**Background**

Firms that assemble aerial survey systems for crop, forest and mineral work need a heavy-lift hexacopter camera drone. It carries a three-axis stabilised mount and a line-scan hyperspectral sensor. They sell it on under their own service contracts, so it must travel by car and airliner and be readied by one person.

**Goals**

- Take-off mass, sensor included, no more than 15.1 kg.
- Camera mount rated for 9 kg, so that it can also serve larger carriers.
- Full thrust at least 1.7 times the weight.
- At least 12 minutes' hover, landing with 20% charge.
- Endless pan, 40° of roll and 100° of tilt each way.
- Landing gear out of the sensor's view within 3 s of the command.
- The full tilt range can be checked on level ground.
- Survive a 3 g landing on both sides together.

**Constraints**

- Ready to fly: within a 1.9 m circle and 850 mm high. Packed: within 800 mm square, changed over without tools.
- Supply 44.4 V nominal. Each battery pack at most 100 Wh, for airline cabins.
- The sensor encloses a bought spectrograph, 70 × 136 × 62 mm, and a computer, 68 × 114 × 44 mm. Its electronics give off about 50 W.
- The sensor also fits 1/4-20 camera screws to ISO 1222.
- Dry weather up to 40 °C.
- 300 aircraft a year. Works cost below €9,000, without optics and sensor electronics.
- The maker is a drone builder with its own assembly hall, and suppliers for composites, castings, forgings, machining, sheet metal, tube, plastics, rubber, printing, coating and electronics.

---

**1. What the brief loads**

- Flight: 15.1 kg weighs 148 N. Six rotors at 50 N each give 300 N, and that 50 N bends each arm.
- Landing: 3 × 148 / 2 = 222 N under each side.
- Camera mount: 9 × 9.81 = 88 N.

**2. Six rotors that pack into 800 mm**

The propellers are 533 mm across and their centres lie about 562 mm from the middle. Neighbouring tips therefore clear by about 29 mm, and the swept circle is about 1.65 m.

Fixed arms fail at once, as the motors alone stand 1.13 m apart. Arms that unplug would put six 17 A connectors in the user's hands at every packing. So the arms fold down 85° with their wiring left in place, and the blades fold back along them. The packed width is 2 × (170 + 405 cos 77° + 75 sin 77°), about 670 mm.

Thrust presses the arm's root against its bracket, so the lock only keeps the arm from dropping. A moulded knob does this in a quarter turn. With the contact 30 mm above the hinge, the pin carries 50 × 405 / 30 = 675 N, or 17 MPa in double shear at 5 mm diameter.

The arm is a 28 mm tube in 7075 with a 0.8 mm wall. At the root's end it sees 50 N × 366 mm = 18 N m, about 40 MPa.

**3. A frame without carbon fibre**

Two plates 44 mm apart hold brackets and batteries. Carbon laminate and tube would be lighter, but were passed over for the sake of the cost aim, without a costing. The plates are routed phenolic laminate, 2.5 mm thick, and arms, legs and rails are ground aluminium tube. Mass is the price, as the check shows.

**4. Energy in cabin-sized packs**

Hover takes an estimated 45 A. One or two large packs would break the 100 Wh rule. Six packs of 22.2 V and 4.5 Ah hold 99.9 Wh each. As three series pairs they give 44.4 V and 13.5 Ah. They slide in between the arms, which leaves the belly free for the camera. Pinching two moulded tongues frees a pack.

**5. Legs that leave the view**

Fixed legs would cross the picture at every turn of the pan axis. Each leg swings up to level, driven by a geared servo through a double crank and two links.

- Lifting: 0.3 kg centred 0.3 m out needs about 0.9 N m at the hinge, and about 1 N m at the crank in the worst position. The servo is rated at 2 N m.
- Landing: 222 N acts 162 mm outboard of the hinge, giving 36 N m. The links work on a 36 mm lever, so they carry 1,000 N together.
- With the leg down, the knee stands 4 mm past dead centre and the crank's heel rests on the beam. The landing load presses it harder there and bypasses the gears.

Two pins lock each beam to its rail, because a clamp alone would have to hold the 36 N m by friction.

**6. A camera mount open to the front**

The sensor hangs in a hoop that is carried on both sides by a fork. A one-sided arm would put 88 N × 130 mm = 11 N m on the tilt bearings.

All three axes use the same direct drive: 0.9 N m rated, 2.5 N m peak. One set of bearings, boards and windings serves the cost aim. A 9 kg load left 5 mm off its axis needs 0.44 N m. Hoop, tray and post slide in their clamps for balancing.

The roll bearings see the most: 88 N × 274 mm = 24 N m from the load alone. Two 71804 angular-contact bearings sit back to back, with about 24 mm between their pressure centres, so each carries about 1 kN. The post is a 48 × 22 mm eight-sided extrusion in 6063. Its broad walls alone hold the bending to about 30 MPa.

Slip rings make the pan endless. Eight silicone dampers stand under the gimbal plate, so the hanging load compresses them.

**7. A sensor box that is mostly skin**

Spectrograph and computer set a case of 175 × 230 × 172 mm. Lid, base and back are milled down to 1 mm skins between ribs. Two 50 mm fans are there to carry off the 50 W; the airflow this takes at 40 °C has still to be worked out. A dovetail holds the top, and camera screws hold the base.

**8. Power and signal paths**

- Two 14 AWG wires and a signal pair run through each hinge and tube to a speed controller under the motor.
- Antenna leads run inside the legs.
- Supply and CAN bus pass the gimbal from board to board, inside post and fork.

**Making, at 300 aircraft a year**

- Routed: the three laminate plates.
- Sawn and ground: arms, legs, skids and rails, with holes drilled in jigs.
- Die-cast: the motor pod. At 1,800 a year its tube sleeve, cable throat and air openings repay a tool; it needs draft and one slide.
- Injection-moulded: bays, packs, locks, covers and blades. Draft and parting lines shape them.
- Milled or turned: hinges, retracts, drive housings and sensor case. Paired bearings share one bored seat.
- Laser-cut: straps, retainers, sensor sides and tray; the tray is then bent.
- Bought: windings, magnets, bearings, servos, cells, avionics, slip rings, dampers, fans, optics, computer and fasteners.

**Assembly and service**

1. Bond and pin the arms, fit motors and controllers, and screw the brackets to the lower plate.
2. Build each retract on its upper rail and hang it below the plate.
3. Add battery bays and power board, then top plate, mast and arm locks.
4. Fit radio, servo regulator and lower cover, then the damping frame.
5. Build the drives, join post and fork, and add hoop and tray.
6. Close the sensor and slide it into the hoop.
7. Lift the gimbal on to its bayonet, turn it 18° and lock it.
8. Fit propellers and packs.

For service, each propeller comes off with two screws, and a controller is reached behind its pod's grille.

**Check against the brief**

- Take-off mass: **missed**. The estimate is 15.5 kg with wiring, against 15.1 kg. The metal tubes and laminate cost this. Arm, leg and skid tubes and both frame plates must go over to carbon, and the plates must be thinner and also more open, as carbon laminate is denser than phenolic and the countersunk screws still need about 2 mm of it; whether that saves the whole 0.4 kg, and at what price, has to be worked out.
- Mount rating of 9 kg: **missed** as to balance, strength to be tested. The aircraft has no spare lift for it, so it holds only on a larger carrier. A load much heavier than this sensor also hangs 50 mm ahead of the pan axis, and the post's 7 mm of travel cannot balance that. The post must be longer and slide further; how far has to be worked out from the weights of load and gimbal.
- Thrust: to be tested; 297 N upward against 152 N is 1.95.
- Hover: to be tested; 13.5 Ah × 0.8 / 45 A is 14 minutes.
- Pan, roll and tilt: met, with endless, 45° and 120°. Full roll and pan need the legs up, in the air.
- Landing gear: met; 87° of crank at 60°/s takes 1.5 s. There is no spring, so with the power off and the drone lifted, only gear drag keeps the heel seated. A spring on each crank must hold it there against the leg's weight and bring it back after a knock, or the leg could fold as the drone is set down. The servo has about 1 N m to spare for it; whether so weak a spring also turns the idle gears back has to be tested.
- Tilt on the ground: to be tested. Only about 6 mm is left before dampers and legs give under the load, so the ground must be flat.
- 3 g landing: to be tested.
- Ready to fly: met, 1.65 m and 755 mm.
- Packed: met, about 670 mm. Arms, blades, mast and packs need no tools. That one person can ready it has yet to be tried.
- Supply and packs: met, 44.4 V and 99.9 Wh.
- Spectrograph and computer: met. The one hangs 62 mm down from the lid and the other ends 99 mm above the base, which leaves 163 − 62 − 99 = 2 mm between them. The longer one, 136 mm, has 224 mm.
- 1/4-20 screws: to be tested. The base has two threads for them, 5 mm deep. The storage bay sits right above the front one, so the longest screw that ISO 1222 allows must be checked against that depth; if it is longer, the bay must move.
- 40 °C: to be tested.
- Cost: not costed. Three like drives and the cast pod serve it; carbon in place of laminate and aluminium tube will raise it.

The model below still lacks the crank springs, the carbon parts and the longer post. I won't release the aircraft before the springs are in and seat the heels after a knock, the 0.4 kg is off, the aircraft's open tests are passed and the works cost is shown to lie below €9,000; the post holds up only the mount's 9 kg rating.

design.py (build123d, millimetres) builds the pieces and their assembly, and ends with product, the parts list, where each made piece names the folder of its shop programs. Its other words: bodies: what moves as one, the first standing still; joins: how the copies of a body hold; joints: a tree, each at 0 in the pose drawn; stops: copies that meet at the end of a range; loops: pins that close a linkage; followers: pushed along until they touch; springs: their two ends; order: each copy with the way it comes from, and how far; show: about six seconds of the product at work; limbs: a latch, tab or flap that bends as part of its piece; yearly: how many are made in a year; spec: the ratings, loads, sizes and flows of such a product; drives: what moves each axis; tools: tool points with their payload; balances: it walks, flies, swims or balances; harnesses: wires and cables with their ends, holds and runs, cut to length; tolerances: datums, sizes and fits that matter, by piece. Part 1 of 5:

FILE: design.py
"""Heavy-lift hexacopter with folding arms, retracting legs, a three-axis cage gimbal and a hyperspectral box sensor."""

from math import acos, atan2, cos, degrees, dist, hypot, radians, sin, tan

from build123d import *


def polar(radius, angle, centre=(0, 0)):
    return centre[0] + radius * cos(radians(angle)), centre[1] + radius * sin(radians(angle))


def swung(point, angle, centre=(0, 0)):
    """A point (and its corner radius, if it has one) turned about the origin, then shifted to centre."""
    return *polar(hypot(*point[:2]), degrees(atan2(point[1], point[0])) + angle, centre), *point[2:]


def bolt_circle(diameter, count, first=0, centre=(0, 0)):
    return [polar(diameter / 2, first + 360 * k / count, centre) for k in range(count)]


def four(x, y):
    return [(x, y), (-x, y), (-x, -y), (x, -y)]


# Fasteners and fits; threads in metal get threadlocker, except those that are turned by hand or have a lock nut
CLEAR = {2: 2.4, 2.5: 2.9, 3: 3.4, 4: 4.5}
SUNK_HEAD = 2.24  # ISO 10642 head, in thread diameters
LEAD_IN, BOND, GRIP, PRESS, SLIDE, DRAFT, SLIT, SHUT_OFF = 0.4, 0.1, 0.01, 0.02, 0.02, 0.6, 2, 5
BLADE_SHOULDER, LOCK_SHOULDER, LINK_SHOULDER, SHOULDER_THREAD = 10, 16, 8, 4  # shoulder screws 4 mm, M3
TUBE_WALL, UPPER_RAIL_WALL, LOWER_RAIL_WALL = 1.1, 2.5, 1.5  # of the stock
TUBE_STOCK = {28: 28.575, 25: 25.4, 20: 20.637}  # inch tube, ground to size
BEARINGS = {"626": (6, 10.2, 19, 6), "6800": (10, 12.9, 19, 5), "71804": (20, 23.8, 32, 7)}  # bore, inner ring, outside, width

# Centre frame
ARMS, PLATE, DECK, GAP = 6, 2.5, 504, 44
BELLY, ROOF, TOP = DECK - PLATE, DECK + GAP, DECK + GAP + PLATE
LOBE_R, LOBE_HALF, HEEL_STOP_R = 177, 57, 165.85
TIE_R, TIE_Y = 118, 5  # bridge for each arm's cable tie
BOARD_Z, POWER_BOARD_T, POWER_BOARD_FLAT, POWER_BOARD_HALF = BELLY + 6, 2, 92, 36
BOARD_POSTS, THROTTLE_AT = bolt_circle(160, ARMS, 14), (66, -9)
COVER_WALL = 1.5
TOP_COVER = [(0, 73.5, 70, 37.5, 130), (24, 73, 69.8, 37.2, 129.5), (36.5, 43, 61.5, 20.2, 99.5)]  # z, side x and y, end x and y
LOWER_COVER = [(0, 68, 55, 25, 88), (23.5, 67, 54.5, 24.7, 87)]
TOP_EARS, LOWER_EARS = four(78, 35), four(72.5, 24)
COVER_VENTS = [(4.4 * column + 2.2 * (row % 2) - 4.4, 3.5 + 2 * row) for row in range(7) for column in range(3 - row % 2)]
CONTROLLER_AT, REGULATOR_AT, BAY_FAN_AT, LAMP_AT, RADIO_AT, SERVO_REGULATOR_AT = (0, -20), (0, 66), (0, -95), (0, 160), (0, -56), (0, 64)

# Batteries, along x from the frame's centre
BAY_OFFSET, BAY_WALL, BAY_POST, BAY_SPIGOT = 6, 2.4, (171, 51.2), 6.6
PACK_BACK, PACK_FACE, PACK_HALF, PACK_H, PACK_WALL, PACK_LID = 96, 198, 47, 43.4, 1.6, 1.4
LATCH_ROOT, LATCH_BARB, LATCH_TIP, LATCH_T, LATCH_RECESS, LATCH_SWING, BARB_H = 129, 164, 193, 3, 7, 3.1, 1.5
PACK_LIGHTS, PACK_BUTTON, GAUGE_X, CONTACT_BLADES, CONTACT_PIN = [-27.5, -18, -8.5, 1], 22, 190, (-6, 6), -6
CELL_HALF, CELL_END, CELL_TABS = 37.6, 188, [(31.5, z) for z in (6, -6, 0)]
DATA_BLADES, DATA_PIN = (-2.5, 0, 2.5), -13.5  # each pack reports to the flight controller

# Arms, along x from the hinge
HINGE_R, HINGE_Z, DIHEDRAL, FOLD, HINGE_PIN = 170, 510.5, 8, 85, 5
BRACKET_BACK, BRACKET_STOP, BRACKET_HALF = -23, -12, 20
BRACKET_SCREWS = [(-17.5, 15), (-17.5, -15)]
LOCK_R, LOCK_HOOK, LOCK_SEAT, LOCK_HEAD = 152, 12.1, 8.8, 9.5
LOCK_NOSE, LOCK_TAIL, LOCK_UNDER, LOCK_STEP, LOCK_TOP, LOCK_RIBS = 17, -19, 6.5, 8.5, 15.5, range(-15, 12, 3)
LOCK_TURN, LOCK_CAM, LOCK_PEG, LOCK_DETENT, LUG_CROWN = 90, 1.2, 8.5, 0.3, 10  # a quarter turn from stop to stop; the hook's face is eccentric
TUBE_D, TUBE_RISE, TUBE_START, TUBE_END, ROOT_D, ROOT_END, ROOT_PIN, ARM_L = 28, 19.5, 14, 352, 31, 39, 29, 405
ROOT_BOSS, ROOT_BOSS_D, ROOT_BOSS_H, ROOT_BOSS_ROUND, ROOT_BAND = (9, TUBE_RISE + 3), 9.5, 3, 2, 4
POD_D, POD_TOP, POD_BOTTOM, POD_CEILING, POD_SLEEVE, POD_GATE, ESC_SEAT = 70, 11, -10.5, 8.5, -77, 34.8, 5.5
POD_SCREWS, POD_CLAMP = bolt_circle(58, 3), [(-72, -18), (-60, -18)]
POD_PIN = -66  # clocks the pod on its tube and keeps it there
PHASE_AT, PHASE_PITCH, THERMAL_PAD_AT, GRILLE_GATE = (0, -26), 3.5, (0, 17), 32.2
MOTOR_SCREWS, HUB_SCREWS = bolt_circle(30, 4, 45), bolt_circle(15, 2, 90)
MOTOR_BEARINGS, BELL_TOP, HUB_FLOOR, HUB_TOP, STRAP_T = (0, 14), 28, 34, 41, 1.52
BLADE_PIVOT, BLADE_EYE, BLADE_GATE, BLADE_T, BLADE_LEAD, BLADE_LAG = 21, 20, -9.6, 5.4, 119, 109
BLADE_ROWS = [  # distance from the pivot, leading edge forward and up, chord, pitch angle, thickness
    (3, 8.5, 0, 17, 0, 4.9), (8, 8.5, 0, 17, 0, 5), (14, 8.5, 0.2, 18, 1, 5.3), (26, 10, 1.8, 27, 13, 4.6), (40, 12.5, 3, 43, 21, 4.2), (56, 14, 3.6, 53, 21, 4.2),
    (76, 14.5, 4, 54, 18, 4), (100, 14.5, 4.4, 50, 15, 3.6), (130, 14, 5, 43, 12.5, 3.1), (160, 13, 5.6, 35, 10.5, 2.6),
    (190, 12, 6.3, 27, 8, 2.2), (215, 10.5, 6.9, 21, 7, 1.8), (234, 8.5, 7.3, 15, 6.5, 1.5), (245.5, 5.5, 7.4, 8, 6, 1.2)]
BLADE_EDGE = 0.8  # blunt edges

# Turned outlines: radius, height
HINGE_PIN_ROWS = [(0, 1.5), (3.5, 1.5), (3.9, 1.1), (3.9, 0), (2.48, 0), (2.48, -40.1), (1.6, -40.1), (1.6, -40.8), (2.48, -40.8), (2.48, -42.1), (2.08, -42.5), (0, -42.5)]
MOTOR_BASE_ROWS = [(9.9, -1.5), (10.95, -1.5), (10.95, 0), (20, 0), (20, 5.5), (12.5, 5.5), (12.5, 9), (10.98, 9), (10.98, 20.6), (10.58, 21), (8.5, 21), (8.5, 20),
                   (9.5 - GRIP / 2, 20), (9.5 - GRIP / 2, -1.1)]
MOTOR_SPACER_ROWS = [(8.3, 0), (9.45, 0), (9.45, 8), (8.3, 8)]
MOTOR_SHAFT_ROWS = [(0, -2.2), (2.6, -2.2), (3 - SLIDE / 2, -1.8), (3 - SLIDE / 2, -0.8), (2.85, -0.8), (2.85, 0), (3 - SLIDE / 2, 0), (3 - SLIDE / 2, 20), (3 + PRESS / 2, 20.4), (3 + PRESS / 2, BELL_TOP),
                    (4.48, BELL_TOP), (4.48, 29.6), (4.08, 30), (0, 30)]  # its head holds the bell down against the thrust and centres the propeller
BELL_ROWS = [(3, 20), (31.48, 20), (31.48, 22), (32.5, 22), (32.5, 25.2), (31.7, 26), (13, 26), (11, BELL_TOP), (3.4, BELL_TOP), (3, 27.6)]

# GNSS mast
MAST_AT, MAST_PIVOT, MAST_D, KNUCKLE_D, ROD_START, PUCK_SEAM, PUCK_D = (117, 7), 32, 4, 7.5, 10, 164, 61
ROD_L = PUCK_SEAM - 5 - ROD_START
PUCK_DISH = [(PUCK_D / 2 - 1.6, 0), (PUCK_D / 2 - 1.6, -1.2), (PUCK_D / 2 - 5.5, -3.4), (0, -3.4)]
MAST_SCREWS = [(0, 8.5), (0, -8.5)]
FOOT_TOP, SLEEVE_D, SLEEVE_SEAT, SLEEVE_L, SLEEVE_THREAD, SLEEVE_PITCH, SLEEVE_TURNS = 5.5, 8, 4.3, 13.5, 6, 0.5, 7  # heights above the pivot

# Rails and damping frame
RAIL_D, RAIL_STOCK, RAIL_L, HANGER_Y, HANGER_T, CROSSBAR_T = 12, 12.7, 232, 110, 12, 8  # lengths
UPPER_RAIL, LOWER_RAIL = (95.5, 480), (74, 446.5)
HANGER_SCREWS, HANGER_UNDER, RING_R, HANGER_PINCH = [-29, -9], 12, 8.5, (11, 0)
RAIL_PIN, BEAM_PINS = 4, [(12, 0), (-12, 0)]  # lead each leg's moment through the upper rail into hangers, posts and crossbars
POST_L = UPPER_RAIL[1] + HANGER_UNDER - LOWER_RAIL[1] - RING_R
POST_D, POST_SEAT = 8, 8
POST_ROWS = [(0, 0), (3.6, 0), (POST_D / 2, 0.4), (POST_D / 2, POST_L), ((POST_D + PRESS) / 2, POST_L + 0.4), ((POST_D + PRESS) / 2, POST_L + POST_SEAT),
             (4.9, POST_L + POST_SEAT), (4.9, POST_L + POST_SEAT + 1.4), (0, POST_L + POST_SEAT + 1.4)]  # hangs by its head, with its full section in the hanger
SEAT_Y, SEAT_TOP, DAMPER_X, DAMPER_H, GIMBAL_PLATE_T = 55, 10.5, 9.5, 10, 4
SEAT_W, SEAT_T, SEAT_SPLIT, SEAT_HEAD, SEAT_SCREWS = 25, 12, 0.25, -4, [(DAMPER_X, 0), (-DAMPER_X, 0)]
GIMBAL_PLATE_Z = LOWER_RAIL[1] + SEAT_TOP + DAMPER_H
DAMPERS = [(x + side * DAMPER_X, y) for x, y in four(LOWER_RAIL[0], SEAT_Y) for side in (-1, 1)]

# Legs, down z from their pivots
LEG_PIVOT, LEG_SPLAY, LEG_L, LEG_D, LEG_START, LEG_END = (98, 446.5), 20.5, 461.2, 25, 31, 447
SOCKET_TOP, SOCKET_END, SOCKET_HALF, SOCKET_CLAMP = 28, 55, 14.7, [(17.5, -38), (17.5, -50)]
COLLAR_AT, TEE_D, TEE_H, TEE_CLAMP = 181, 29, 42.5, (-17.7, 38.8)
LEVER_W, LEVER_T, LEVER_BOW, LEVER_CREST, LEVER_FOOT, LEVER_PEG, LEVER_PEG_D, LEVER_SWING = 6, 1.6, -18.4, 16.3, 5.5, 25, 3, 6  # the skid's release lever; heights above the skid
ANTENNA_AT, ANTENNA_H, ANTENNA_TIP, ANTENNA_SEAM, ANTENNA_ROOT, ANTENNA_TAB = 400, 18, -92, -70, -15.5, 19.5
ANTENNA_FACE, ANTENNA_FLOOR, ANTENNA_BACK = -16.5, -15, -13  # depths
SKID_D, SKID_L, CAP_D, CAP_BORE = 20, 350, 29, 19.5  # length
CRANK_AXIS, CRANK_L, LINK_L, LINK_FOOT, CRANK_SWEEP = (145.5, 454.5), 29, 41.3, (-12, -46), 87
LINK_Y, LINK_T, LINK_W, CRANK_Y, CRANK_T, CHEEK_Y, CHEEK_T, BEAM_UNDER, KNEE_PIN = 14.9, 3.6, 8, 19, 4, 23.5, 3, -3.5, 4
CHEEK_SCREWS, SERVO_SCREWS, BEAM_CLAMP = [(18, 1), (58, 1)], [(-14, 7), (7, 7)], [(14, 11.5), (-14, 11.5)]
BEAM_SPINE = 16  # between the windows of the retract beam; it takes the landing load to the rail
LINK_SEAT, SERVO_SPLINE = 4, (25, 5.9, 5.3)  # depth of the pivot's shoulder in the socket; teeth, tip and root of the 25T servo spline
FOOT_AT = swung(LINK_FOOT, LEG_SPLAY, LEG_PIVOT)
STRUT_L = dist(CRANK_AXIS, FOOT_AT)
CRANK_ANGLE = degrees(atan2(FOOT_AT[1] - CRANK_AXIS[1], FOOT_AT[0] - CRANK_AXIS[0]) + acos((CRANK_L**2 + STRUT_L**2 - LINK_L**2) / (2 * CRANK_L * STRUT_L)))
KNEE_AT = polar(CRANK_L, CRANK_ANGLE, CRANK_AXIS)  # 4 mm outboard of dead centre; it swings inboard to raise the leg
CRANK_HEEL = (CRANK_AXIS[1] + LINK_W / 2 - UPPER_RAIL[1] - BEAM_UNDER) / sin(radians(CRANK_ANGLE))  # meets the beam with the leg down
LINK_ANGLE = degrees(atan2(FOOT_AT[1] - KNEE_AT[1], FOOT_AT[0] - KNEE_AT[0]))

# Gimbal drives, along z from the open face of the housing
DRIVE_D, DRIVE_L, DRIVE_WEB, DRIVE_BAY, DRIVE_BOARD, DRIVE_BEARINGS = 77, 38, 23, 26, 34, (7, 19)
OUTPUT_SCREWS, CAP_SCREWS, DRIVER_SCREWS = four(10, 8.5), four(*polar(35, 65)), bolt_circle(45, 3, 60)
DRIVE_SEAT, IDLER_SEAT = BEARINGS["71804"][2] - GRIP, BEARINGS["6800"][2] - GRIP
DRIVE_STACK, STOP_LUG, STOP_ANGLE = (7.5, 20.5), 8, 125  # with the power off, the stop keeps roll and tilt from turning over
NECK_Z, NECK_L, SPIGOT_L, SPIGOT_SCREW, SLIP_RING_Z = 25.5, 40, 30, 12, 13
DRIVE_WALL, NECK_WALL = 1.5, 4.5  # of the board's bay; it is thick where the neck brings the payload's moment in
RETAINER_T, RETAINER_CIRCLE, RETAINER_FIRST = 1.21, 45, 85
RETAINER_SCREWS = bolt_circle(RETAINER_CIRCLE, 3, RETAINER_FIRST)
ROTOR_HUB_ROWS = [(6.35, -2.5), (8.57, -2.5), (8.97, -2.1), (8.97, -1), (35.5, -1), (35.5, 2.5), (33.98, 2.5), (33.98, 4.5), (11.3, 4.5), (11.3, 7), (10 - SLIDE / 2, 7), (10 - SLIDE / 2, 24.4),
                  (9.2, 24.4), (9.2, 26.4), (10, 26.4), (10, 29.8), (9.3, 30.5), (6.35, 30.5)]
DRIVE_SPACER_ROWS = [(14.5, 0), (15.95, 0), (15.95, 5), (14.5, 5)]
DRIVE_NUT_ROWS = [(10, 0), (11.7, 0), (11.7, 0.6), (14, 0.6), (14, 4.6), (10, 4.6)]
DRIVE_CAP_ROWS = [(32, 0), (38, 0), (38.5, 0.5), (38.5, 3.5), (36.5, 7.5), (0, 7.5), (0, 6.3), (32, 6.3)]
PAN_HOUSING_ROWS = [(0, 0), (37, 0), (38.5, 7), (38.5, 18), (38, 18), (38, 18.9), (38.5, 18.9), (38.5, DRIVE_L), (0, DRIVE_L)]
PAN_CLAMP_ROWS = [(0, 0), (38.5, 0), (38.5, 24), (26.5, 28.6), (26.5, 30.2), (25.7, 31), (0, 31)]
COUPLING_ROWS = [(10.05, 0), (30.2, 0), (30.97, 0.8), (30.97, 12), (35, 12), (35, 17.5), (34.5, 18), (25.5, 18), (25.5, 27), (18, 27), (18, 4), (10.05, 4)]
COUPLING_Z, COUPLING_SCREWS, CUP_H, CUP_CLAMP = 440, bolt_circle(43.5, 4, 45), 21, (40, 7)
CUP_DROP, BAYONET_Z, BAYONET_TURN, SAFETY_Z = 9, 8, 18, 3  # from the plug's underside
BAYONET_PINS = {1: 4, -1: 3}  # side and diameter: the gimbal goes on at one heading only

# Gimbal links
PAN_Z, PAN_ARM_Z, AXIS_Z, ROLL_Y, TILT_Y, TILT_X = 430, 374, 164, 207, -50, -116  # depths
BEAM_W, BEAM_T, BEAM_FACET, BEAM_CORNER, POST_CAP_T = 48, 22, 6.5, 1.5, 2
BEAM_WALL, BEAM_EDGE_WALL = 1.2, 2  # the narrow sides take the screws
FORK_Y, BEAM_BEND, POST_FRONT, ROLL_HUB_W, POST_HOLE_Y, POST_TRAVEL = 191.5, 4 * BEAM_T, -38, 38, 24, 7
UPRIGHTS, HOOP_OFFSET, HOOP_TOP, HOOP_END, HOOP_BEND, HOOP_WALL = (-104, 110), -24, 270.5, 30.5, 25, 0.55
HOOP_D = 15.875  # stock 5/8 inch tube
HOOP_Y, HOOP_TICKS, TICK_W, TICK_DEPTH, CLAMP_W = TILT_Y + HOOP_OFFSET, range(14, 165, 10), 1, 0.3, 22
JAW_BACK, JAW_SEAT, HOOP_FLOAT = 11.3, 10, 0.8  # from the upright's axis; the right-hand clamps follow the hoop's width either way
IDLER_X, IDLER_HOLLOW = UPRIGHTS[1] + CLAMP_W / 2 + 1, 19.5
FORK_ARMS = (TILT_X - NECK_Z, IDLER_X + BEAM_T / 2)
FORK_MID = sum(FORK_ARMS) / 2
TRAY_T, TRAY_BEND, TRAY_L, TRAY_W, TRAY_WING, TRAY_FLANGE, TRAY_CLAMP_Z, TRAY_SCREWS = 2.28, 2.5, 190, 60, (-12, 36), 23, 76.5, (14, 26)
LEFT_PINCH, RIGHT_PINCH = (-13, 0), (-16, 0)
BAR_L, BAR_UNDER, BAR_TOP, BAR_BACK, BAR_WALL, BAR_SADDLE, BAR_LID_T = 162, -11, 9.5, 25, 1.2, 12, 0.91  # top bar, from the hoop's axis
BAR_SHELF, BAR_SCREWS = (-46, 26, -19), [(x, (BAR_UNDER + BAR_TOP) / 2) for x in (-78, 78)]
INERTIAL_BOARD, INERTIAL_Y, INERTIAL_SCREWS, INERTIAL_INLET, INERTIAL_OUTLET = (148, 17), 13.2, [(x, 0) for x in (-67, 25, 67)], -53, 17
TOP_CLAMP_X, TOP_CLAMP_HALF, TOP_CLAMP_FRONT, TOP_CLAMP_TOP, TOP_JAW_X, TOP_JAW_SCREW = -7, 30, -32, -6.5, 21, (-25.7, -11.3)
WING_LEVERS = [(-26, -13), (26, -13)]

# Sensor, from the middle of the case's lower front edge
SENSOR_AT, CASE_W, CASE_L, CASE_H, CASE_CORNER, BASE_T, LID_T = (-2.5, -159, 66), 175, 230, 163, 3, 5, 4
END_T, CASE_WALL, CASE_SKIN, CASE_RIB, SIDE_T, SIDE_START, SIDE_TONGUE = 10, 3, 1, 1.6, 1.21, 3.3, (16, 1.5)
RIBS_X, RIBS_Y = [-85, -59, -29.5, 0, 29.5, 59, 85], [3, 39, 77, 115, 153, 191, 227]  # of lid and base; the screws stand where they cross
CAMERA_SCREWS, SIDE_SCREW_Y, SIDE_SCREW_Z = [(0, RIBS_Y[2]), (0, RIBS_Y[4])], 7, (30, CASE_H - 30)
CASE_PORTS = [(x, y) for x in RIBS_X[1::2] for y in (5.5, CASE_L - 5.5)]
FRONT_FAN, SIDE_FAN, LENS_AT, FAN_CIRCLE, FAN_H, BEZEL_H, GUARD_T = (22, 113), (37, 75), (48, 131), 59, 10, 15, 1.21
GUARD_RINGS, GUARD_WIRE, GUARD_RISE = (18, 30.5, 43.5), 1.5, 4.5
WINDOW_D, WINDOW_T = 50, 1.5
FRONT_BEZEL_ROWS, SIDE_BEZEL_ROWS = [[(34.5, 0), (36, 0), (36, 14), (35, BEZEL_H), (24, BEZEL_H), (23.5, 14.5), (23.5, ledge), (34.5, ledge)] for ledge in (FAN_H + GUARD_T, FAN_H)]
NAV_SCREWS = [(x, z) for x in (-12, 67) for z in (66.5, 156)]
PANEL_T, PANEL = 3, [(-84.5, 4, 4), (82.5, 4, 4), (82.5, 48, 4), (-18.5, 48, 5), (-18.5, 161.5, 4), (-84.5, 161.5, 4)]
PANEL_SCREWS = [*[(-78.5, z) for z in (11, 48, 82, 119, 155.5)], *[(-24, z) for z in (53, 89, 123, 155.5)], (-27, 11), (24.5, 11), (76, 11), (76, 42), (41, 42)]
SOCKETS = {  # place, flange, hexagonal, thread, contacts, what it is
    "USB socket": ((-64, 137), 19, True, 16, 0, "USB-C panel socket"), "Antenna socket": ((-42, 137), 10, True, 8, 1, "SMA panel socket"),
    "Trigger socket": ((-64, 113.5), 14.5, False, 12, 6, "push-pull socket 6-way"), "Power socket": ((-42, 113.5), 16, False, 12, 2, "push-pull socket 2-way"),
    "Data socket": ((-64, 91.5), 20, False, 16, 14, "push-pull socket 14-way"), "GNSS socket": ((-42, 91.5), 17, True, 12, 1, "TNC panel socket"),
    "Network socket": ((-65, 66.5), 20, False, 16, 10, "push-pull socket 10-way"), "Video socket": ((-41, 66.5), 25, False, 16, 19, "push-pull socket 19-way")}
FLAP_W, FLAP_Z, FLAP_T, FLAP_HINGE, FLAP_TONGUE, FLAP_OPEN, FLAP_SCREWS = 147, (15, 37.5), 5, 41.5, 21, 164, [(-65.5, 26.5), (65.5, 26.5)]
ADAPTER_T, ADAPTER_Y, DOVETAIL_H, DOVETAIL_L, ADAPTER_PITCH = 10, RIBS_Y[2], 10, 90, RIBS_Y[2] - RIBS_Y[1]
ADAPTER_SCREWS, DOVETAIL_SCREWS = four(RIBS_X[4], ADAPTER_PITCH), [(0, ADAPTER_PITCH), (0, -ADAPTER_PITCH)]
OPTICS_AT = (LENS_AT[0], CASE_L - 76)  # optics and computer sit high, far back and to the right, where they balance tray and tilt motor
COMPUTER_AT, COMPUTER_SIZE, COMPUTER_RISE = (49.5, 167), (68, 114, 44), 55
OPTICS_SCREWS, COMPUTER_SCREWS = [[(x - at[0], y - at[1]) for x in RIBS_X[4:6] for y in rows] for at, rows in ((OPTICS_AT, RIBS_Y[4:6]), (COMPUTER_AT, RIBS_Y[3::2]))]
STORAGE_AT, STORAGE_SIZE = (0, 49), (106, 76, 35)  # takes a 100.2 x 69.85 drive, SFF-8201
STORAGE_SCREWS = [(x, RIBS_Y[1] - STORAGE_AT[1]) for x in (RIBS_X[2], RIBS_X[4])]

# Supply, and the nets of each plug, pin by pin
VOLTS, PHASES = 44.4, ["U", "V", "W"]
ARM_AMPS, PHASE_AMPS, SERVO_AMPS, CONTROLLER_AMPS, RADIO_AMPS = 17, 14.5, 2.1, 0.6, 0.95  # at full thrust, and with a servo stalled
DATA_BUS, GIMBAL_BUS = ["GND", "CANH", "CANL"], ["+44V", "GND", "CANH", "CANL", "GND", "+44V"]
RADIO_BUS, SERVO_BUSES = ["+8V4_RADIO", *DATA_BUS], [["GND", f"+24V_LEG{n}", f"RETRACT{n}"] for n in (1, 2)]
REGULATOR_BUS, SERVO_REGULATOR_BUS = ["FEED", "GND", "+8V4", "GND"], ["FEED_LEGS", "GND", "+24V", "+24V", "GND"]
CONTROLLER_BUS = ["+8V4_PILOT", *DATA_BUS, *[f"PWM{k + 1}" for k in range(ARMS)], "RETRACT1", "RETRACT2", "VSENSE"]

X, Y, Z = Vector(1, 0, 0), Vector(0, 1, 0), Vector(0, 0, 1)
SKETCH_PLANES = {"x": Plane.YZ, "y": Plane.XZ, "z": Plane.XY}
CUT, KEEP = Mode.SUBTRACT, Mode.INTERSECT


# ---------------------------------------------------------------- Sketches and features


def outline(*corners):
    """A polygon; a third number rounds that corner."""
    if sum(a[0] * b[1] - a[1] * b[0] for a, b in zip(corners, corners[1:] + corners[:1])) < 0:
        corners = corners[::-1]
    points, turns, edges = [Vector(c[:2]) for c in corners], [], []
    for corner, before, at, after in zip(corners, points[-1:] + points, points, points[1:] + points[:1]):
        back, ahead, radius = (before - at).normalized(), (after - at).normalized(), sum(corner[2:])
        half = radians(back.get_angle(ahead)) / 2
        turns.append([at + back * radius / tan(half), at + (back + ahead).normalized() * (radius / sin(half) - radius), at + ahead * radius / tan(half)] if radius else [at])
    for turn, following, at, after in zip(turns, turns[1:] + turns[:1], points, points[1:] + points[:1]):
        assert (following[0] - turn[-1]).dot(after - at) > 0, f"the radius at {at} is too large"
        edges += [Edge.make_three_point_arc(*turn)] if len(turn) == 3 else []
        edges.append(Edge.make_line(turn[-1], following[0]))
    return Face(Wire(edges))


def about_x(*half):
    return outline(*half, *[(c[0], -c[1], *c[2:]) for c in reversed(half) if c[1]])


def about_y(*half):
    return outline(*half, *[(-c[0], *c[1:]) for c in reversed(half) if c[0]])


def rect(x0, x1, y0, y1, radius=0):
    return outline((x0, y0, radius), (x1, y0, radius), (x1, y1, radius), (x0, y1, radius))


def centred(length, width, radius=0):
    return rect(-length / 2, length / 2, -width / 2, width / 2, radius)


def discs(diameter, spots=((0, 0),)):
    return Sketch([Face(Wire.make_circle(diameter / 2, Plane((x, y, 0), X, Z))) for x, y in spots])


def ring(outside, inside):
    with BuildSketch() as sketch:
        Circle(outside / 2)
        Circle(inside / 2, mode=CUT)
    return sketch.sketch


def slots(length, width, spots=((0, 0),), angle=0):
    with BuildSketch() as sketch:
        with Locations(*spots):
            SlotOverall(length, width, rotation=angle)
    return sketch.sketch


def bow(points, width):
    with BuildSketch() as sketch:
        SlotArc(Edge.make_three_point_arc(*points), width)
    return sketch.sketch


def arc_slot(radius, half_angle, width):
    return bow([polar(radius, k * half_angle) for k in (-1, 0, 1)], width)


def hexagon(across_flats):
    return outline(*bolt_circle(across_flats / cos(radians(30)), 6))


def around(shape, count, first=0):
    return Sketch([Rot(0, 0, first + 360 * k / count) * shape.face() for k in range(count)])


def combined(shape, other, mode):
    with BuildSketch() as sketch:
        add(shape)
        add(other, mode=mode)
    return sketch.sketch


def blended(shape, other, radius, mode=Mode.ADD):
    """Two outlines as one, or the first less the second, rounded where they meet."""
    corners = [corner.center() for sketch in (shape, other) for corner in sketch.vertices()]
    with BuildSketch() as sketch:
        add(shape)
        add(other, mode=mode)
        fillet([corner for corner in sketch.vertices() if corner.center() not in corners], radius)
    return sketch.sketch


def cells(xs, ys, rib, radius, screws=()):
    """The pockets between ribs that run at xs and ys; round a screw, their corners have twice the radius."""
    def corner(x, y, right, up):
        return x + right * rib / 2, y + up * rib / 2, radius * (2 if any(dist((x, y), spot) < radius for spot in screws) else 1)

    return [outline(corner(x0, y0, 1, 1), corner(x1, y0, -1, 1), corner(x1, y1, -1, -1), corner(x0, y1, 1, -1)) for x0, x1 in zip(xs, xs[1:]) for y0, y1 in zip(ys, ys[1:])]


def laid(sketch, axis, at):
    """A sketch across an axis: (y, z) across x, (x, z) across y, (x, y) across z."""
    return Pos({"x": X, "y": Y, "z": Z}[axis] * at) * (SKETCH_PLANES[axis] * sketch)


def pad(sketch, axis, start, end, draft=0, mode=Mode.ADD):
    """Extrudes a sketch along an axis; with draft it narrows toward the end."""
    way = {"x": X, "y": Y, "z": Z}[axis] * (1 if end > start else -1)
    faces = [face if face.normal_at().dot(way) > 0 else -face for face in laid(sketch, axis, start).faces()]
    return extrude(faces, abs(end - start), dir=way, taper=draft, mode=mode)


def pocket(sketch, axis, start, end, draft=0):
    return pad(sketch, axis, start, end, draft, CUT)


def holes(diameter, spots, axis, start, end, mouth=0):
    """Holes from start to end; mouth is the diameter of a 90 degree countersink or lead-in."""
    pocket(discs(diameter, spots), axis, start, end)
    if mouth:
        way = {"x": X, "y": Y, "z": Z}[axis] * (1 if end > start else -1)
        centres = [face.center() for face in laid(discs(diameter, spots), axis, start).faces()]
        add([Solid.make_cone(mouth / 2, diameter / 2, (mouth - diameter) / 2, Plane(centre, z_dir=way)) for centre in centres], mode=CUT)


def drilled(diameter, spot, start, end):
    """An upright blind hole with its drill's point."""
    way = Z * (1 if end > start else -1)
    holes(diameter, [spot], "z", start, end)
    add(Solid.make_cone(diameter / 2, 0, diameter / 2 * tan(radians(31)), Plane((*spot, end), z_dir=way)), mode=CUT)


def bore(diameter, axis, start, end, at=(0, 0)):
    holes(diameter, [at], axis, start, end, diameter + 2 * LEAD_IN)


def sunk_holes(thread, spots, axis, start, end):
    holes(CLEAR[thread], spots, axis, start, end, SUNK_HEAD * thread)


def spun(rows, mode=Mode.ADD):
    return revolve(Plane.XZ * outline(*rows), Axis.Z, mode=mode)


def turned(rows):
    with BuildPart() as piece:
        spun(rows)
    return piece.part


def shifted(spots, by):
    return [(x + by[0], y + by[1]) for x, y in spots]


# ---------------------------------------------------------------- Centre frame


def at_arms(spots):
    return [swung(spot, 60 * k) for k in range(ARMS) for spot in spots]


def at_bays(spots):
    return at_arms([swung((x, y + BAY_OFFSET), 30) for x, y in spots])


BAY_SCREWS = [BAY_POST, (BAY_POST[0], -BAY_POST[1])]
HANGER_HOLES = [spot for x in HANGER_SCREWS for spot in four(UPPER_RAIL[0] + x, HANGER_Y)]


def plate_outline(edge):
    """Six lobes over the batteries, cut back to edge at the arms."""
    lobe = [swung((LOBE_R, BAY_OFFSET + side * LOBE_HALF, 3), 30) for side in (-1, 1)]
    return outline(*at_arms([(edge, -23, 4), (edge, 23, 4), *lobe]))


def make_lower_plate():
    with BuildPart() as plate:
        pad(plate_outline(HEEL_STOP_R), "z", 0, PLATE)
        pocket(discs(56), "z", 0, PLATE)  # windows
        pocket(around(rect(108, 165, -28, 30, 8), ARMS, 30), "z", 0, PLATE)
        holes(4.2, at_arms([(TIE_R, TIE_Y + side * 4.5) for side in (-1, 1)]), "z", 0, PLATE)
        holes(CLEAR[3], at_arms(shifted(BRACKET_SCREWS, (HINGE_R, 0))) + at_bays(BAY_SCREWS), "z", 0, PLATE)
        holes(4.2, BOARD_POSTS + LOWER_EARS, "z", 0, PLATE)
        sunk_holes(2.5, HANGER_HOLES, "z", PLATE, 0)
    return plate.part


def make_top_plate():
    with BuildPart() as plate:
        pad(plate_outline(HINGE_R + BRACKET_STOP - 0.2), "z", 0, PLATE)
        pocket(rect(-30, 30, 12, 38, 8), "z", 0, PLATE)  # windows
        pocket(slots(70, 22, [(side * 53, -28) for side in (-1, 1)], 90), "z", 0, PLATE)
        pocket(discs(36, [BAY_FAN_AT]), "z", 0, PLATE)
        for angle in (30, 150, 210, 330):
            pocket(Rot(0, 0, angle) * rect(105, 163, -26, 38, 8), "z", 0, PLATE)
        holes(CLEAR[3], at_arms(shifted(BRACKET_SCREWS, (HINGE_R, 0))), "z", 0, PLATE)
        holes(4.2, at_arms([(LOCK_R, 0)]) + TOP_EARS, "z", 0, PLATE)
        pocket(around(Pos(LOCK_R, 0) * Rot(0, 0, 180 + LOCK_TURN / 2) * arc_slot(LOCK_PEG, LOCK_TURN / 2, 3.2), ARMS), "z", 0, PLATE)  # stops of the locks
        holes(2.5, at_arms([(LOCK_R, LOCK_PEG)]), "z", 0, PLATE)  # their detents
        holes(BAY_SPIGOT + 0.2, at_bays(BAY_SCREWS), "z", 0, PLATE)
        sunk_holes(2.5, shifted(MAST_SCREWS, MAST_AT) + shifted(four(16, 16)[::2], BAY_FAN_AT), "z", 0, PLATE)
    return plate.part


def cover_body(rows, wall=0):
    """The faceted outside of a cover or, with wall, the room in it."""
    with BuildPart() as body:
        sections = []
        for k, (z, side_x, side_y, end_x, end_y) in enumerate(rows):
            section = about_y((end_x, -end_y), (side_x, -side_y), (side_x, side_y), (end_x, end_y)).face()
            if wall:
                section = Face(section.outer_wire().offset_2d(-wall * (0.2 if k == 2 else 1), Kind.INTERSECTION))
            sections.append(laid(section, "z", z - wall * (1 if k == len(rows) - 1 else 0.67 * k)))
        loft(sections, ruled=True)
        if wall:
            fillet([edge for edge in body.edges() if edge.center().Z > 1], wall)
    return body.part


def top_cover_notches():
    with BuildPart() as notches:
        for x, y in four(55, 101):
            pad(rect(x - 3.5, x + 3.5, y - 12, y + 12), "z", 0, 5, SHUT_OFF)
        pad(rect(68, 78, 13, 23), "z", 0, 6, SHUT_OFF)  # mast lead
        pad(rect(-4, 4, 125, 135), "z", 0, 6, SHUT_OFF)  # lamp lead
    return notches.part


def cover_ears(spots):
    for x, y in spots:
        pad(slots(16, 9, [(x - 3.5 * x / abs(x), y)]), "z", 0, 2)
    holes(CLEAR[3], spots, "z", 0, 2)


def make_top_cover(vents=True):
    with BuildPart() as cover:
        add(cover_body(TOP_COVER))
        cover_ears(TOP_EARS)
        add(cover_body(TOP_COVER, COVER_WALL), mode=CUT)
        add(top_cover_notches(), mode=CUT)
        if vents:
            holes(1.5, COVER_VENTS, "y", -131, -126)
    return cover.part


def lower_cover_notches():
    with BuildPart() as notches:
        pad(rect(-10, 10, -92, -82), "z", 0, 8, 3)
        for side in (-1, 1):
            pad(rect(side * 27, side * 43, -90, -70), "z", 0, 17, 3)  # windows
        for x, y in [(x, y) for x in (-67, 67) for y in (0, 44)]:
            pad(rect(x - 5, x + 5, y - 5, y + 5), "z", 0, 7, 3)  # antenna and servo leads
    return notches.part


def make_lower_cover():
    with BuildPart() as cover:
        add(cover_body(LOWER_COVER))
        chamfer(cover.edges().group_by(Axis.Z)[-1], 1)
        cover_ears(LOWER_EARS)
        add(cover_body(LOWER_COVER, COVER_WALL), mode=CUT)
        add(lower_cover_notches(), mode=CUT)
        pocket(discs(20), "z", 20, 24)  # gimbal lead
    return cover.part


POWER_BOARD_CORNERS = at_arms([swung((POWER_BOARD_FLAT, side * POWER_BOARD_HALF), 30) for side in (-1, 1)])


def make_power_board(blade_holes=True):
    with BuildPart() as board:
        pad(outline(*POWER_BOARD_CORNERS), "z", 0, POWER_BOARD_T)
        holes(3.2, BOARD_POSTS, "z", 0, POWER_BOARD_T)
        if blade_holes:
            holes(4, at_bays([(POWER_BOARD_FLAT + CONTACT_PIN, y) for y in CONTACT_BLADES]), "z", 0, POWER_BOARD_T)
            holes(1.1, at_bays([(POWER_BOARD_FLAT + DATA_PIN, y) for y in DATA_BLADES]), "z", 0, POWER_BOARD_T)
    return board.part


# ---------------------------------------------------------------- Batteries


def make_battery_bay():
    inside, back = PACK_HALF - 0.15, PACK_BACK + 0.2
    with BuildPart() as bay:
        pad(about_x((back - BAY_WALL, inside + BAY_WALL, 3), (BAY_POST[0], inside + BAY_WALL), (BAY_POST[0], inside), (back, inside, 0.6)), "z", 0, GAP, DRAFT)
        pad(discs(8.4, BAY_SCREWS), "z", 0, GAP, DRAFT)
        pad(discs(BAY_SPIGOT, BAY_SCREWS), "z", GAP, GAP + 2, DRAFT)  # in the top plate, so that the catches can't spread
        pocket(discs(4.6, BAY_SCREWS), "z", GAP + 2, 9, DRAFT)
        holes(2.4, BAY_SCREWS, "z", 0, 9)
        pocket(about_y((15, 3.5), (17, GAP)), "x", back - 4, back + 2)  # contacts
        for side in (-1, 1):
            pocket(outline((LATCH_BARB - 8, 16), (LATCH_BARB + 0.2, 16), (LATCH_BARB + 0.5, GAP), (LATCH_BARB - 9, GAP)), "y", side * (inside + 3), side * (inside - 1))  # catches
    return bay.part


def battery_room():
    half, back, face = PACK_HALF - PACK_WALL, PACK_BACK + PACK_WALL, PACK_FACE - PACK_WALL
    with BuildPart() as room:
        pad(about_x((back, half, 1.5), (LATCH_ROOT - 3, half, 1.5), (LATCH_ROOT - 3, half - LATCH_RECESS, 1.5), (face, half - LATCH_RECESS, 1.5)), "z", PACK_H - PACK_LID, PACK_WALL, DRAFT)
        fillet(room.edges().group_by(Axis.Z)[0], PACK_WALL / 2)
        for x, y in shifted(four(1.5, half - LATCH_RECESS), (GAUGE_X + 0.8, 0)):
            pocket(Pos(x, y) * centred(1.3, 6), "z", PACK_WALL, 30 if x < GAUGE_X else 6, DRAFT)  # ribs behind the gauge board and toes before it
    return room.part


def battery_face_openings(reach=1):
    """Four light slits, the button's hole and the ring round it."""
    with BuildPart() as openings:
        pad(slots(10, 2.2, [(y, PACK_H / 2) for y in PACK_LIGHTS], 90), "x", PACK_FACE + reach, PACK_FACE - 3)
        pad(discs(10.4, [(PACK_BUTTON, PACK_H / 2)]), "x", PACK_FACE + reach, PACK_FACE - 3)
        pad(discs(16, [(PACK_BUTTON, PACK_H / 2)]), "x", PACK_FACE + reach, PACK_FACE - 0.7)
    return openings.part


def battery_contact_opening(reach=1):
    with BuildPart() as opening:
        pad(rect(-11, 11, 5.5, 14.5, 1), "x", PACK_BACK - reach, PACK_BACK + 3)
    return opening.part


def battery_outline():
    half, waist = PACK_HALF, PACK_HALF - LATCH_RECESS
    return about_x((PACK_BACK, half, 2.5), (LATCH_ROOT, half), (LATCH_ROOT, waist, 0.5), (LATCH_TIP + 2, waist, 0.5), (LATCH_TIP + 2, half), (PACK_FACE, half, 2))


def make_battery_case():
    rim, half = PACK_H - PACK_LID, PACK_HALF
    barb = [(LATCH_BARB - 8, half - 1), (LATCH_BARB - 1, half + BARB_H), (LATCH_BARB, half + BARB_H), (LATCH_BARB, half - 1)]
    with BuildPart() as case:
        pad(battery_outline(), "z", rim, 0, DRAFT)
        for side in (-1, 1):
            pad(rect(LATCH_ROOT - 1.5, LATCH_TIP, side * (half - 0.05), side * (half - LATCH_T)), "z", rim, 5, DRAFT)  # latch tongues, pinched together to draw the pack
            pad(outline(*[(x, side * y) for x, y in barb]), "z", rim, 19, DRAFT)  # barbs
        pad(discs(2.2, [(178.5 + 3.2 * k, side * (half - 0.4)) for k in range(5) for side in (-1, 1)]), "z", rim, 8, DRAFT)  # grip ribs
        add([battery_room(), battery_face_openings(), battery_contact_opening()], mode=CUT)
    return case.part


def make_battery_lid():
    lip = PACK_HALF - LATCH_RECESS - 1.8
    with BuildPart() as lid:
        pad(battery_outline(), "z", 0, PACK_LID)
        pad(combined(rect(PACK_BACK + 1.8, PACK_FACE - 1.8, -lip, lip, 1.5), rect(PACK_BACK + 2.8, PACK_FACE - 2.8, 1 - lip, lip - 1, 0.5), CUT), "z", 0, -1)  # locating lip
    return lid.part


def make_battery_button():
    """A silicone key; its skirt stands on the gauge board and holds the plunger 0.3 off the 2.5 high switch."""
    with BuildPart() as button:
        spun([(0, 2.8), (1.2, 2.8), (1.5, 3.4), (5.2, 3.4), (5.5, 0), (6.5, 0), (6.4, 4.5), (5, 4.5), (5, 6.4, 0.4), (2.2, 6.4), (2, 5.5), (0, 5.5)])
        pocket(about_y((3, 0), (2.8, 2.8)), "y", -7, 7)  # the switch slides in through the skirt
    return button.part


GAUGE_BOARD = (75.5, 32)


def make_gauge_board(tab_holes=True):
    with BuildPart() as board:
        pad(centred(*GAUGE_BOARD), "z", 0, 1.6)
        if tab_holes:
            holes(1.3, CELL_TABS, "z", 0, 1.6)
    return board.part


def make_cell_pack():
    """Six pouch cells with their management circuit, blade socket and three pins for the gauge board."""
    with BuildPart() as pack:
        for k in range(6):
            pad(rect(-CELL_HALF, CELL_HALF, PACK_WALL + 6.4 * k, PACK_WALL + 6.4 * (k + 1), 2), "x", PACK_BACK + 7, CELL_END)
        pad(rect(-30, 30, 3, 30), "x", PACK_BACK + 3, PACK_BACK + 7)
        pad(discs(1, shifted(CELL_TABS, (0, PACK_H / 2))), "x", CELL_END, GAUGE_X + 2.6)
        for blades, half in ((CONTACT_BLADES, 0.6), (DATA_BLADES, 0.3)):
            for y in blades:
                pocket(rect(y - half, y + half, 6.8, 13.2), "x", PACK_BACK + 3, PACK_BACK + 10)
    return pack.part


def make_battery_contact():
    with BuildPart() as contact:
        pad(about_x((-16, 5), (-10, 5), (-10, 12), (0, 12)), "z", 0, 9)
        for y in CONTACT_BLADES:
            pad(rect(y - 0.6, y + 0.6, 1.5, 7.5), "x", 0, 13)
            pad(discs(3.7, [(CONTACT_PIN, y)]), "z", 0, -3.5)
        for y in DATA_BLADES:
            pad(rect(y - 0.3, y + 0.3, 3, 6), "x", 0, 11)
            pad(discs(0.8, [(DATA_PIN, y)]), "z", 0, -3)
    return contact.part


# ---------------------------------------------------------------- Arms


def make_hinge_bracket():
    low, high, gap = DECK - HINGE_Z, ROOF - HINGE_Z, ROOT_D / 2 + 0.2
    with BuildPart() as bracket:
        pad(outline((BRACKET_BACK, low), (6, low, 6), (6, 6, 6), (-7, 6, 5), (-7, high), (BRACKET_BACK, high)), "y", -BRACKET_HALF, BRACKET_HALF)
        pocket(rect(-gap, gap, low, high), "x", 6, BRACKET_STOP)
        pocket(about_y((11.5, -3.5, 4.1), (11.5, 2.5, 2), (15.5, 6.5, 4.1), (15.5, 24, 4.1), (10.5, 29, 4.1)), "x", BRACKET_STOP, BRACKET_BACK)  # cable way
        bore(HINGE_PIN, "y", BRACKET_HALF, -BRACKET_HALF)
        holes(3, BRACKET_SCREWS, "z", low, low + 9)
        holes(3, BRACKET_SCREWS + [(LOCK_R - HINGE_R, 0)], "z", high, high - 9)
        drilled(4, (LOCK_R - HINGE_R, 0), high, high + PLATE + LOCK_HEAD - LOCK_SHOULDER)  # seat of the lock's pivot
    return bracket.part


def make_hinge_pin():
    return turned(HINGE_PIN_ROWS)


def make_arm_root():
    half, barrel = ROOT_D / 2, discs(ROOT_D, [(0, TUBE_RISE)])
    back = [swung(corner, -DIHEDRAL) for corner in ((BRACKET_STOP, 44.4), (BRACKET_STOP, 12, 5))]
    with BuildPart() as root:
        pad(combined(barrel, rect(-half, half, -6, TUBE_RISE), Mode.ADD), "x", -12, ROOT_END)
        pad(about_y((half, 0), (half, TUBE_RISE + 8), (8, TUBE_RISE + 13)), "x", -12, TUBE_START)  # seats of the bosses
        pad(about_y((half, 0), (half, TUBE_RISE + 17, 9)), "x", -12, ROOT_BAND)  # band
        pad(rect(-4, 4, TUBE_RISE, 50), "x", -12, 0)  # lug for the lock
        pad(outline((-5.5, -5.5, 5), (7, -5.5), (19, 2.5, 45), (ROOT_END, 2.5), (ROOT_END, 46), (0, 46), *back), "y", -half, half, mode=KEEP)  # the lug swings clear under the knob
        pad(discs(ROOT_BOSS_D, [ROOT_BOSS]), "y", -half - ROOT_BOSS_H, half + ROOT_BOSS_H)  # a boss on each side
        fillet([root.edges().sort_by(Axis.Y)[k] for k in (0, -1)], ROOT_BOSS_ROUND)
        pocket(combined(rect(-4, 1, -6, 6), discs(2 * LUG_CROWN, [(-LUG_CROWN, -LOCK_CAM)]), CUT), "z", 47, 38)  # crown for the lock's cam
        for side in (-1, 1):
            pocket(slots(17.5, 3.4, [(9.5, 11.8), (28.5, 11.8)]), "y", side * half, side * (half - 1.5))  # flutes over the long rib
            for recess in (outline((1, 8.3, 1.7), (18, 8.3, 1.7), (6, 1.5, 1.7), (1, 4.6, 1.7)), outline((21, 8.3, 1.7), (37.3, 8.3, 1.7), (37.3, 4.3, 1.7), (14, 3.5, 1.7))):
                pocket(recess, "y", side * half, side * (half - 2.5))  # either side of the slanting rib
        pocket(rect(-12, ROOT_END, -10.5, 10.5), "z", -6, 3.5)
        pocket(combined(rect(-10.5, 10.5, -20, TUBE_RISE), discs(25, [(0, TUBE_RISE)]), Mode.ADD), "x", -12, TUBE_START)  # cable way
        bore(TUBE_D + BOND, "x", ROOT_END, TUBE_START, (0, TUBE_RISE))
        bore(HINGE_PIN, "y", half, -half)
        holes(3 - PRESS, [(ROOT_PIN, TUBE_RISE)], "y", half, -half)
    return root.part

def make_arm_lock():
    cam = Pos(0, -LOCK_CAM) * Solid.make_cone(LOCK_HOOK, LOCK_HOOK - (LOCK_UNDER - 2) * tan(radians(DIHEDRAL)), LOCK_UNDER - 2, Plane.XY.offset(2))
    nose, waist, tail = [(14.5, 10.5, 3), (LOCK_NOSE + 0.5, 3.5, 6)], 6.3, 3
    with BuildPart() as lock:
        pad(about_x((8, 10.5), *nose), "z", LOCK_UNDER, 2, DRAFT)  # hook
        add(cam, mode=CUT)  # its face leans as the arm's lug does, and draws it home
        pocket(bow([(12, 7.3), (14.7, 0), (13.1, -7)], 1.7), "z", 2, LOCK_UNDER - 0.3, 1)  # cored
        pad(about_x((LOCK_TAIL, 4.5, 3), (-3, 10.5, 12), *nose), "z", LOCK_UNDER, LOCK_STEP, 1)  # step
        pad(about_x((LOCK_TAIL + 0.3, tail, 2.5), (0, waist, 20), (LOCK_NOSE, 3.2, 2.5)), "z", LOCK_STEP, LOCK_TOP, 1)  # grip
        pad(discs(1.8, [(x, side * (waist - 0.15 + (waist - tail) * abs(x) / LOCK_TAIL)) for x in LOCK_RIBS for side in (-1, 1)]), "z", LOCK_STEP, LOCK_TOP, 1)  # its ribs
        pad(discs(10.6), "z", LOCK_UNDER, 0, 1)
        for angle in (90, 180):
            pad(slots(LOCK_PEG + 3.6, 3.6, [polar(LOCK_PEG / 2, angle)], angle), "z", LOCK_UNDER, 0, 1)  # webs
        pad(discs(3.1, [(-LOCK_PEG, 0)]), "z", 0, -2)  # stop peg
        add(Solid.make_cone(1.25, 0.75, LOCK_DETENT, Plane((0, LOCK_PEG, 0), z_dir=-Z)))  # detent, pressed in by the wave washer
        pocket(about_x((LOCK_TAIL + 1.8, 1.7, 1.2), (0, waist - 1.2, 15), (LOCK_NOSE - 1.5, 1.9, 1.2)), "z", LOCK_TOP, LOCK_SEAT, 1)
        holes(4.2, [(0, 0)], "z", 0, LOCK_SEAT)
    return lock.part


def tube_section(diameter):
    return ring(diameter, TUBE_STOCK[diameter] - 2 * TUBE_WALL)


def make_arm_tube():
    with BuildPart() as tube:
        pad(tube_section(TUBE_D), "x", 0, TUBE_END - TUBE_START)
        holes(3, [(ROOT_PIN - TUBE_START, 0)], "y", -TUBE_D, TUBE_D)
        holes(3 - PRESS, [(ARM_L + POD_PIN - TUBE_START, 0)], "z", -TUBE_D, TUBE_D)
    return tube.part


def oval(x, half_width, half_height):
    with BuildSketch() as sketch:
        Ellipse(half_width, half_height)
    return laid(sketch.sketch, "x", x)


def pod_room():
    with BuildPart() as room:
        spun([(0, POD_BOTTOM), (33.2, POD_BOTTOM), (32.8, POD_CEILING, 0.8), (0, POD_CEILING)])
        pocket(discs(9, POD_SCREWS), "z", POD_CEILING, ESC_SEAT, 2)  # seats of the speed controller
    return room.part


def pod_throat(reach=0):
    """The tube's seat as cast, and the cable way behind it."""
    seat = TUBE_END - ARM_L
    with BuildPart() as throat:
        loft([oval(POD_SLEEVE - reach, 13.7 + reach / 30, 13.6 + reach / 30), oval(seat, 12.9, 12.8), oval(-40, 12.4, 8), oval(-27, 12, 7.6)], ruled=True)
    return throat.part


def pod_casting():
    seat = TUBE_END - ARM_L
    with BuildPart() as pod:
        spun([(0, POD_BOTTOM), (POD_D / 2 - 0.3, POD_BOTTOM, 0.5), (POD_D / 2, 0), (POD_D / 2 - 0.3, POD_TOP, 1.5), (0, POD_TOP)])
        loft([oval(POD_SLEEVE, 16.1, 16), oval(seat + 1, 16.1, 16), oval(-40, 15, 10.2), oval(-28, 15, 9.4)], ruled=True)
        pad(outline((POD_SLEEVE + 0.3, -12), (POD_SLEEVE + 0.6, -21.5, 1), (-55, -21.5, 5), (-44, -9.5)), "y", -5, 5)  # clamp lug
        for side in (-1, 1):
            pocket(outline((side * 5.01, -15.3), (side * 4.85, -22), (side * 6, -22)), "x", POD_SLEEVE, -44)  # its draft
        pocket(about_x((POD_D, 12), (POD_GATE - 0.25, 12), (POD_GATE, 0)), "y", -6, 6)  # flat for the gate
        add([pod_room(), pod_throat()], mode=CUT)
        pocket(discs(22), "z", POD_TOP, POD_CEILING)
        for middle, half_angle in ((26, 5), (88, 14), (319, 19)):
            pocket(Rot(0, 0, middle) * arc_slot(26, half_angle, 9), "z", POD_TOP, POD_CEILING)  # the bell draws air through the pod
        pocket(slots(19, 8, [PHASE_AT]), "z", POD_TOP, POD_CEILING)  # passes the motor's plug
        holes(CLEAR[3], MOTOR_SCREWS, "z", POD_TOP, POD_CEILING)
    return pod.part


def pinch(thread, spots, axis, half):
    """Screw holes across a slit: clear on the minus side, tapped on the plus side."""
    holes(CLEAR[thread], spots, axis, -half, 0)
    holes(thread, spots, axis, 0, half)


def make_motor_pod():
    with BuildPart() as pod:
        add(pod_casting())
        bore(TUBE_D + BOND, "x", POD_SLEEVE, TUBE_END - ARM_L)
        pocket(slots(28, 2, [(POD_SLEEVE + 9, 0)]), "z", -22, -13)
        pinch(2.5, POD_CLAMP, "y", 5)
        holes(3, [(POD_PIN, 0)], "z", TUBE_D, 0)
        holes(2.5, POD_SCREWS, "z", ESC_SEAT, POD_TOP)
    return pod.part


def make_pod_grille():
    height = ESC_SEAT - 1.6 - POD_BOTTOM
    with BuildPart() as grille:
        spun([(0, -1.3), (22.5, -1.3), (24, 0), (32.9, 0), (32.9, 1.6), (0, 1.6)])
        pad(discs(6.2, POD_SCREWS), "z", 1.6, height, DRAFT)
        pocket(rect(-10, 10, GRILLE_GATE, POD_D), "z", 0, 1.6)  # flat for the gate
        pocket(around(about_x((13.5, 0.8), (21.5, 1.5)), 24), "z", -1.3, 1.6)
        pocket(around(about_x((5, 0.6), (11.5, 1.8)), 12), "z", -1.3, 1.6)
        sunk_holes(2.5, POD_SCREWS, "z", 0, 1.6)
        pocket(discs(3.3, POD_SCREWS), "z", height, 1.6, DRAFT)
    return grille.part


ESC_D, ESC_NOTCH = 64.6, (-7, 7, 18, 40)
ESC_SUPPLY, ESC_THROTTLE = ((-25.5, 2.5), 7.8, 2.5), ((-25.5, -8), 3.6, 0.6)  # holes for the arm loom: middle, pitch, diameter


def make_speed_controller(lead_holes=True):
    with BuildPart() as board:
        pad(discs(ESC_D), "z", 0, 1.6)
        holes(2.7, POD_SCREWS, "z", 0, 1.6)
        pocket(rect(*ESC_NOTCH, 2), "z", 0, 1.6)  # the motor's plug passes here
        if lead_holes:
            for middle, pitch, diameter in (ESC_SUPPLY, ESC_THROTTLE):
                holes(diameter, bolt_circle(pitch, 2, 90, middle), "z", 0, 1.6)
    return board.part


def make_motor_base():
    with BuildPart() as base:
        spun(MOTOR_BASE_ROWS)
        pocket(around(arc_slot(15.8, 22, 6), 4), "z", 0, 5.5)  # windows between the screws
        holes(3, MOTOR_SCREWS, "z", 0, 5.5)
    return base.part


def make_motor_spacer():
    return turned(MOTOR_SPACER_ROWS)


def make_motor_shaft():
    return turned(MOTOR_SHAFT_ROWS)


def make_motor_bell():
    with BuildPart() as bell:
        spun(BELL_ROWS)
        pocket(ring(60, 9.6), "z", 20, 21.6)  # the hub stands on the upper bearing's inner ring
        pocket(ring(60, 20.4), "z", 21.6, 23.5)
        pocket(around(about_x((15, 5, 2.5), (26.5, 11, 2.5)), 6), "z", 26, 23.5)  # cooling windows
        holes(3, HUB_SCREWS, "z", BELL_TOP, 21.6)
    return bell.part


def wound_stator(inside, outside, start, end, overhang=2.5):
    """A 24-slot stack with a coil on each tooth."""
    radius = outside / 2
    with BuildPart() as stator:
        pad(ring(outside - 20, inside), "z", start, end)
        pad(around(about_x((radius - 11, 1.2), (radius - 1.2, 1.2), (radius - 1.2, 3.1), (radius - 0.2, 3.1)), 24), "z", start, end)
        pad(around(about_x((radius - 9.5, 2.2), (radius - 1.8, 3)), 24), "z", start - overhang, end + overhang)
    return stator.part


def magnet_ring(outside, yoke, inside, start, end, magnets):
    """A steel yoke with 28 magnets."""
    with BuildPart() as rotor:
        pad(ring(outside, yoke), "z", start, end)
        pad(around(rect(inside / 2, yoke / 2 + 0.2, -2.7, 2.7), 28), "z", *magnets)
    return rotor.part


def make_motor_stator():
    return wound_stator(22, 60, 9, 19)
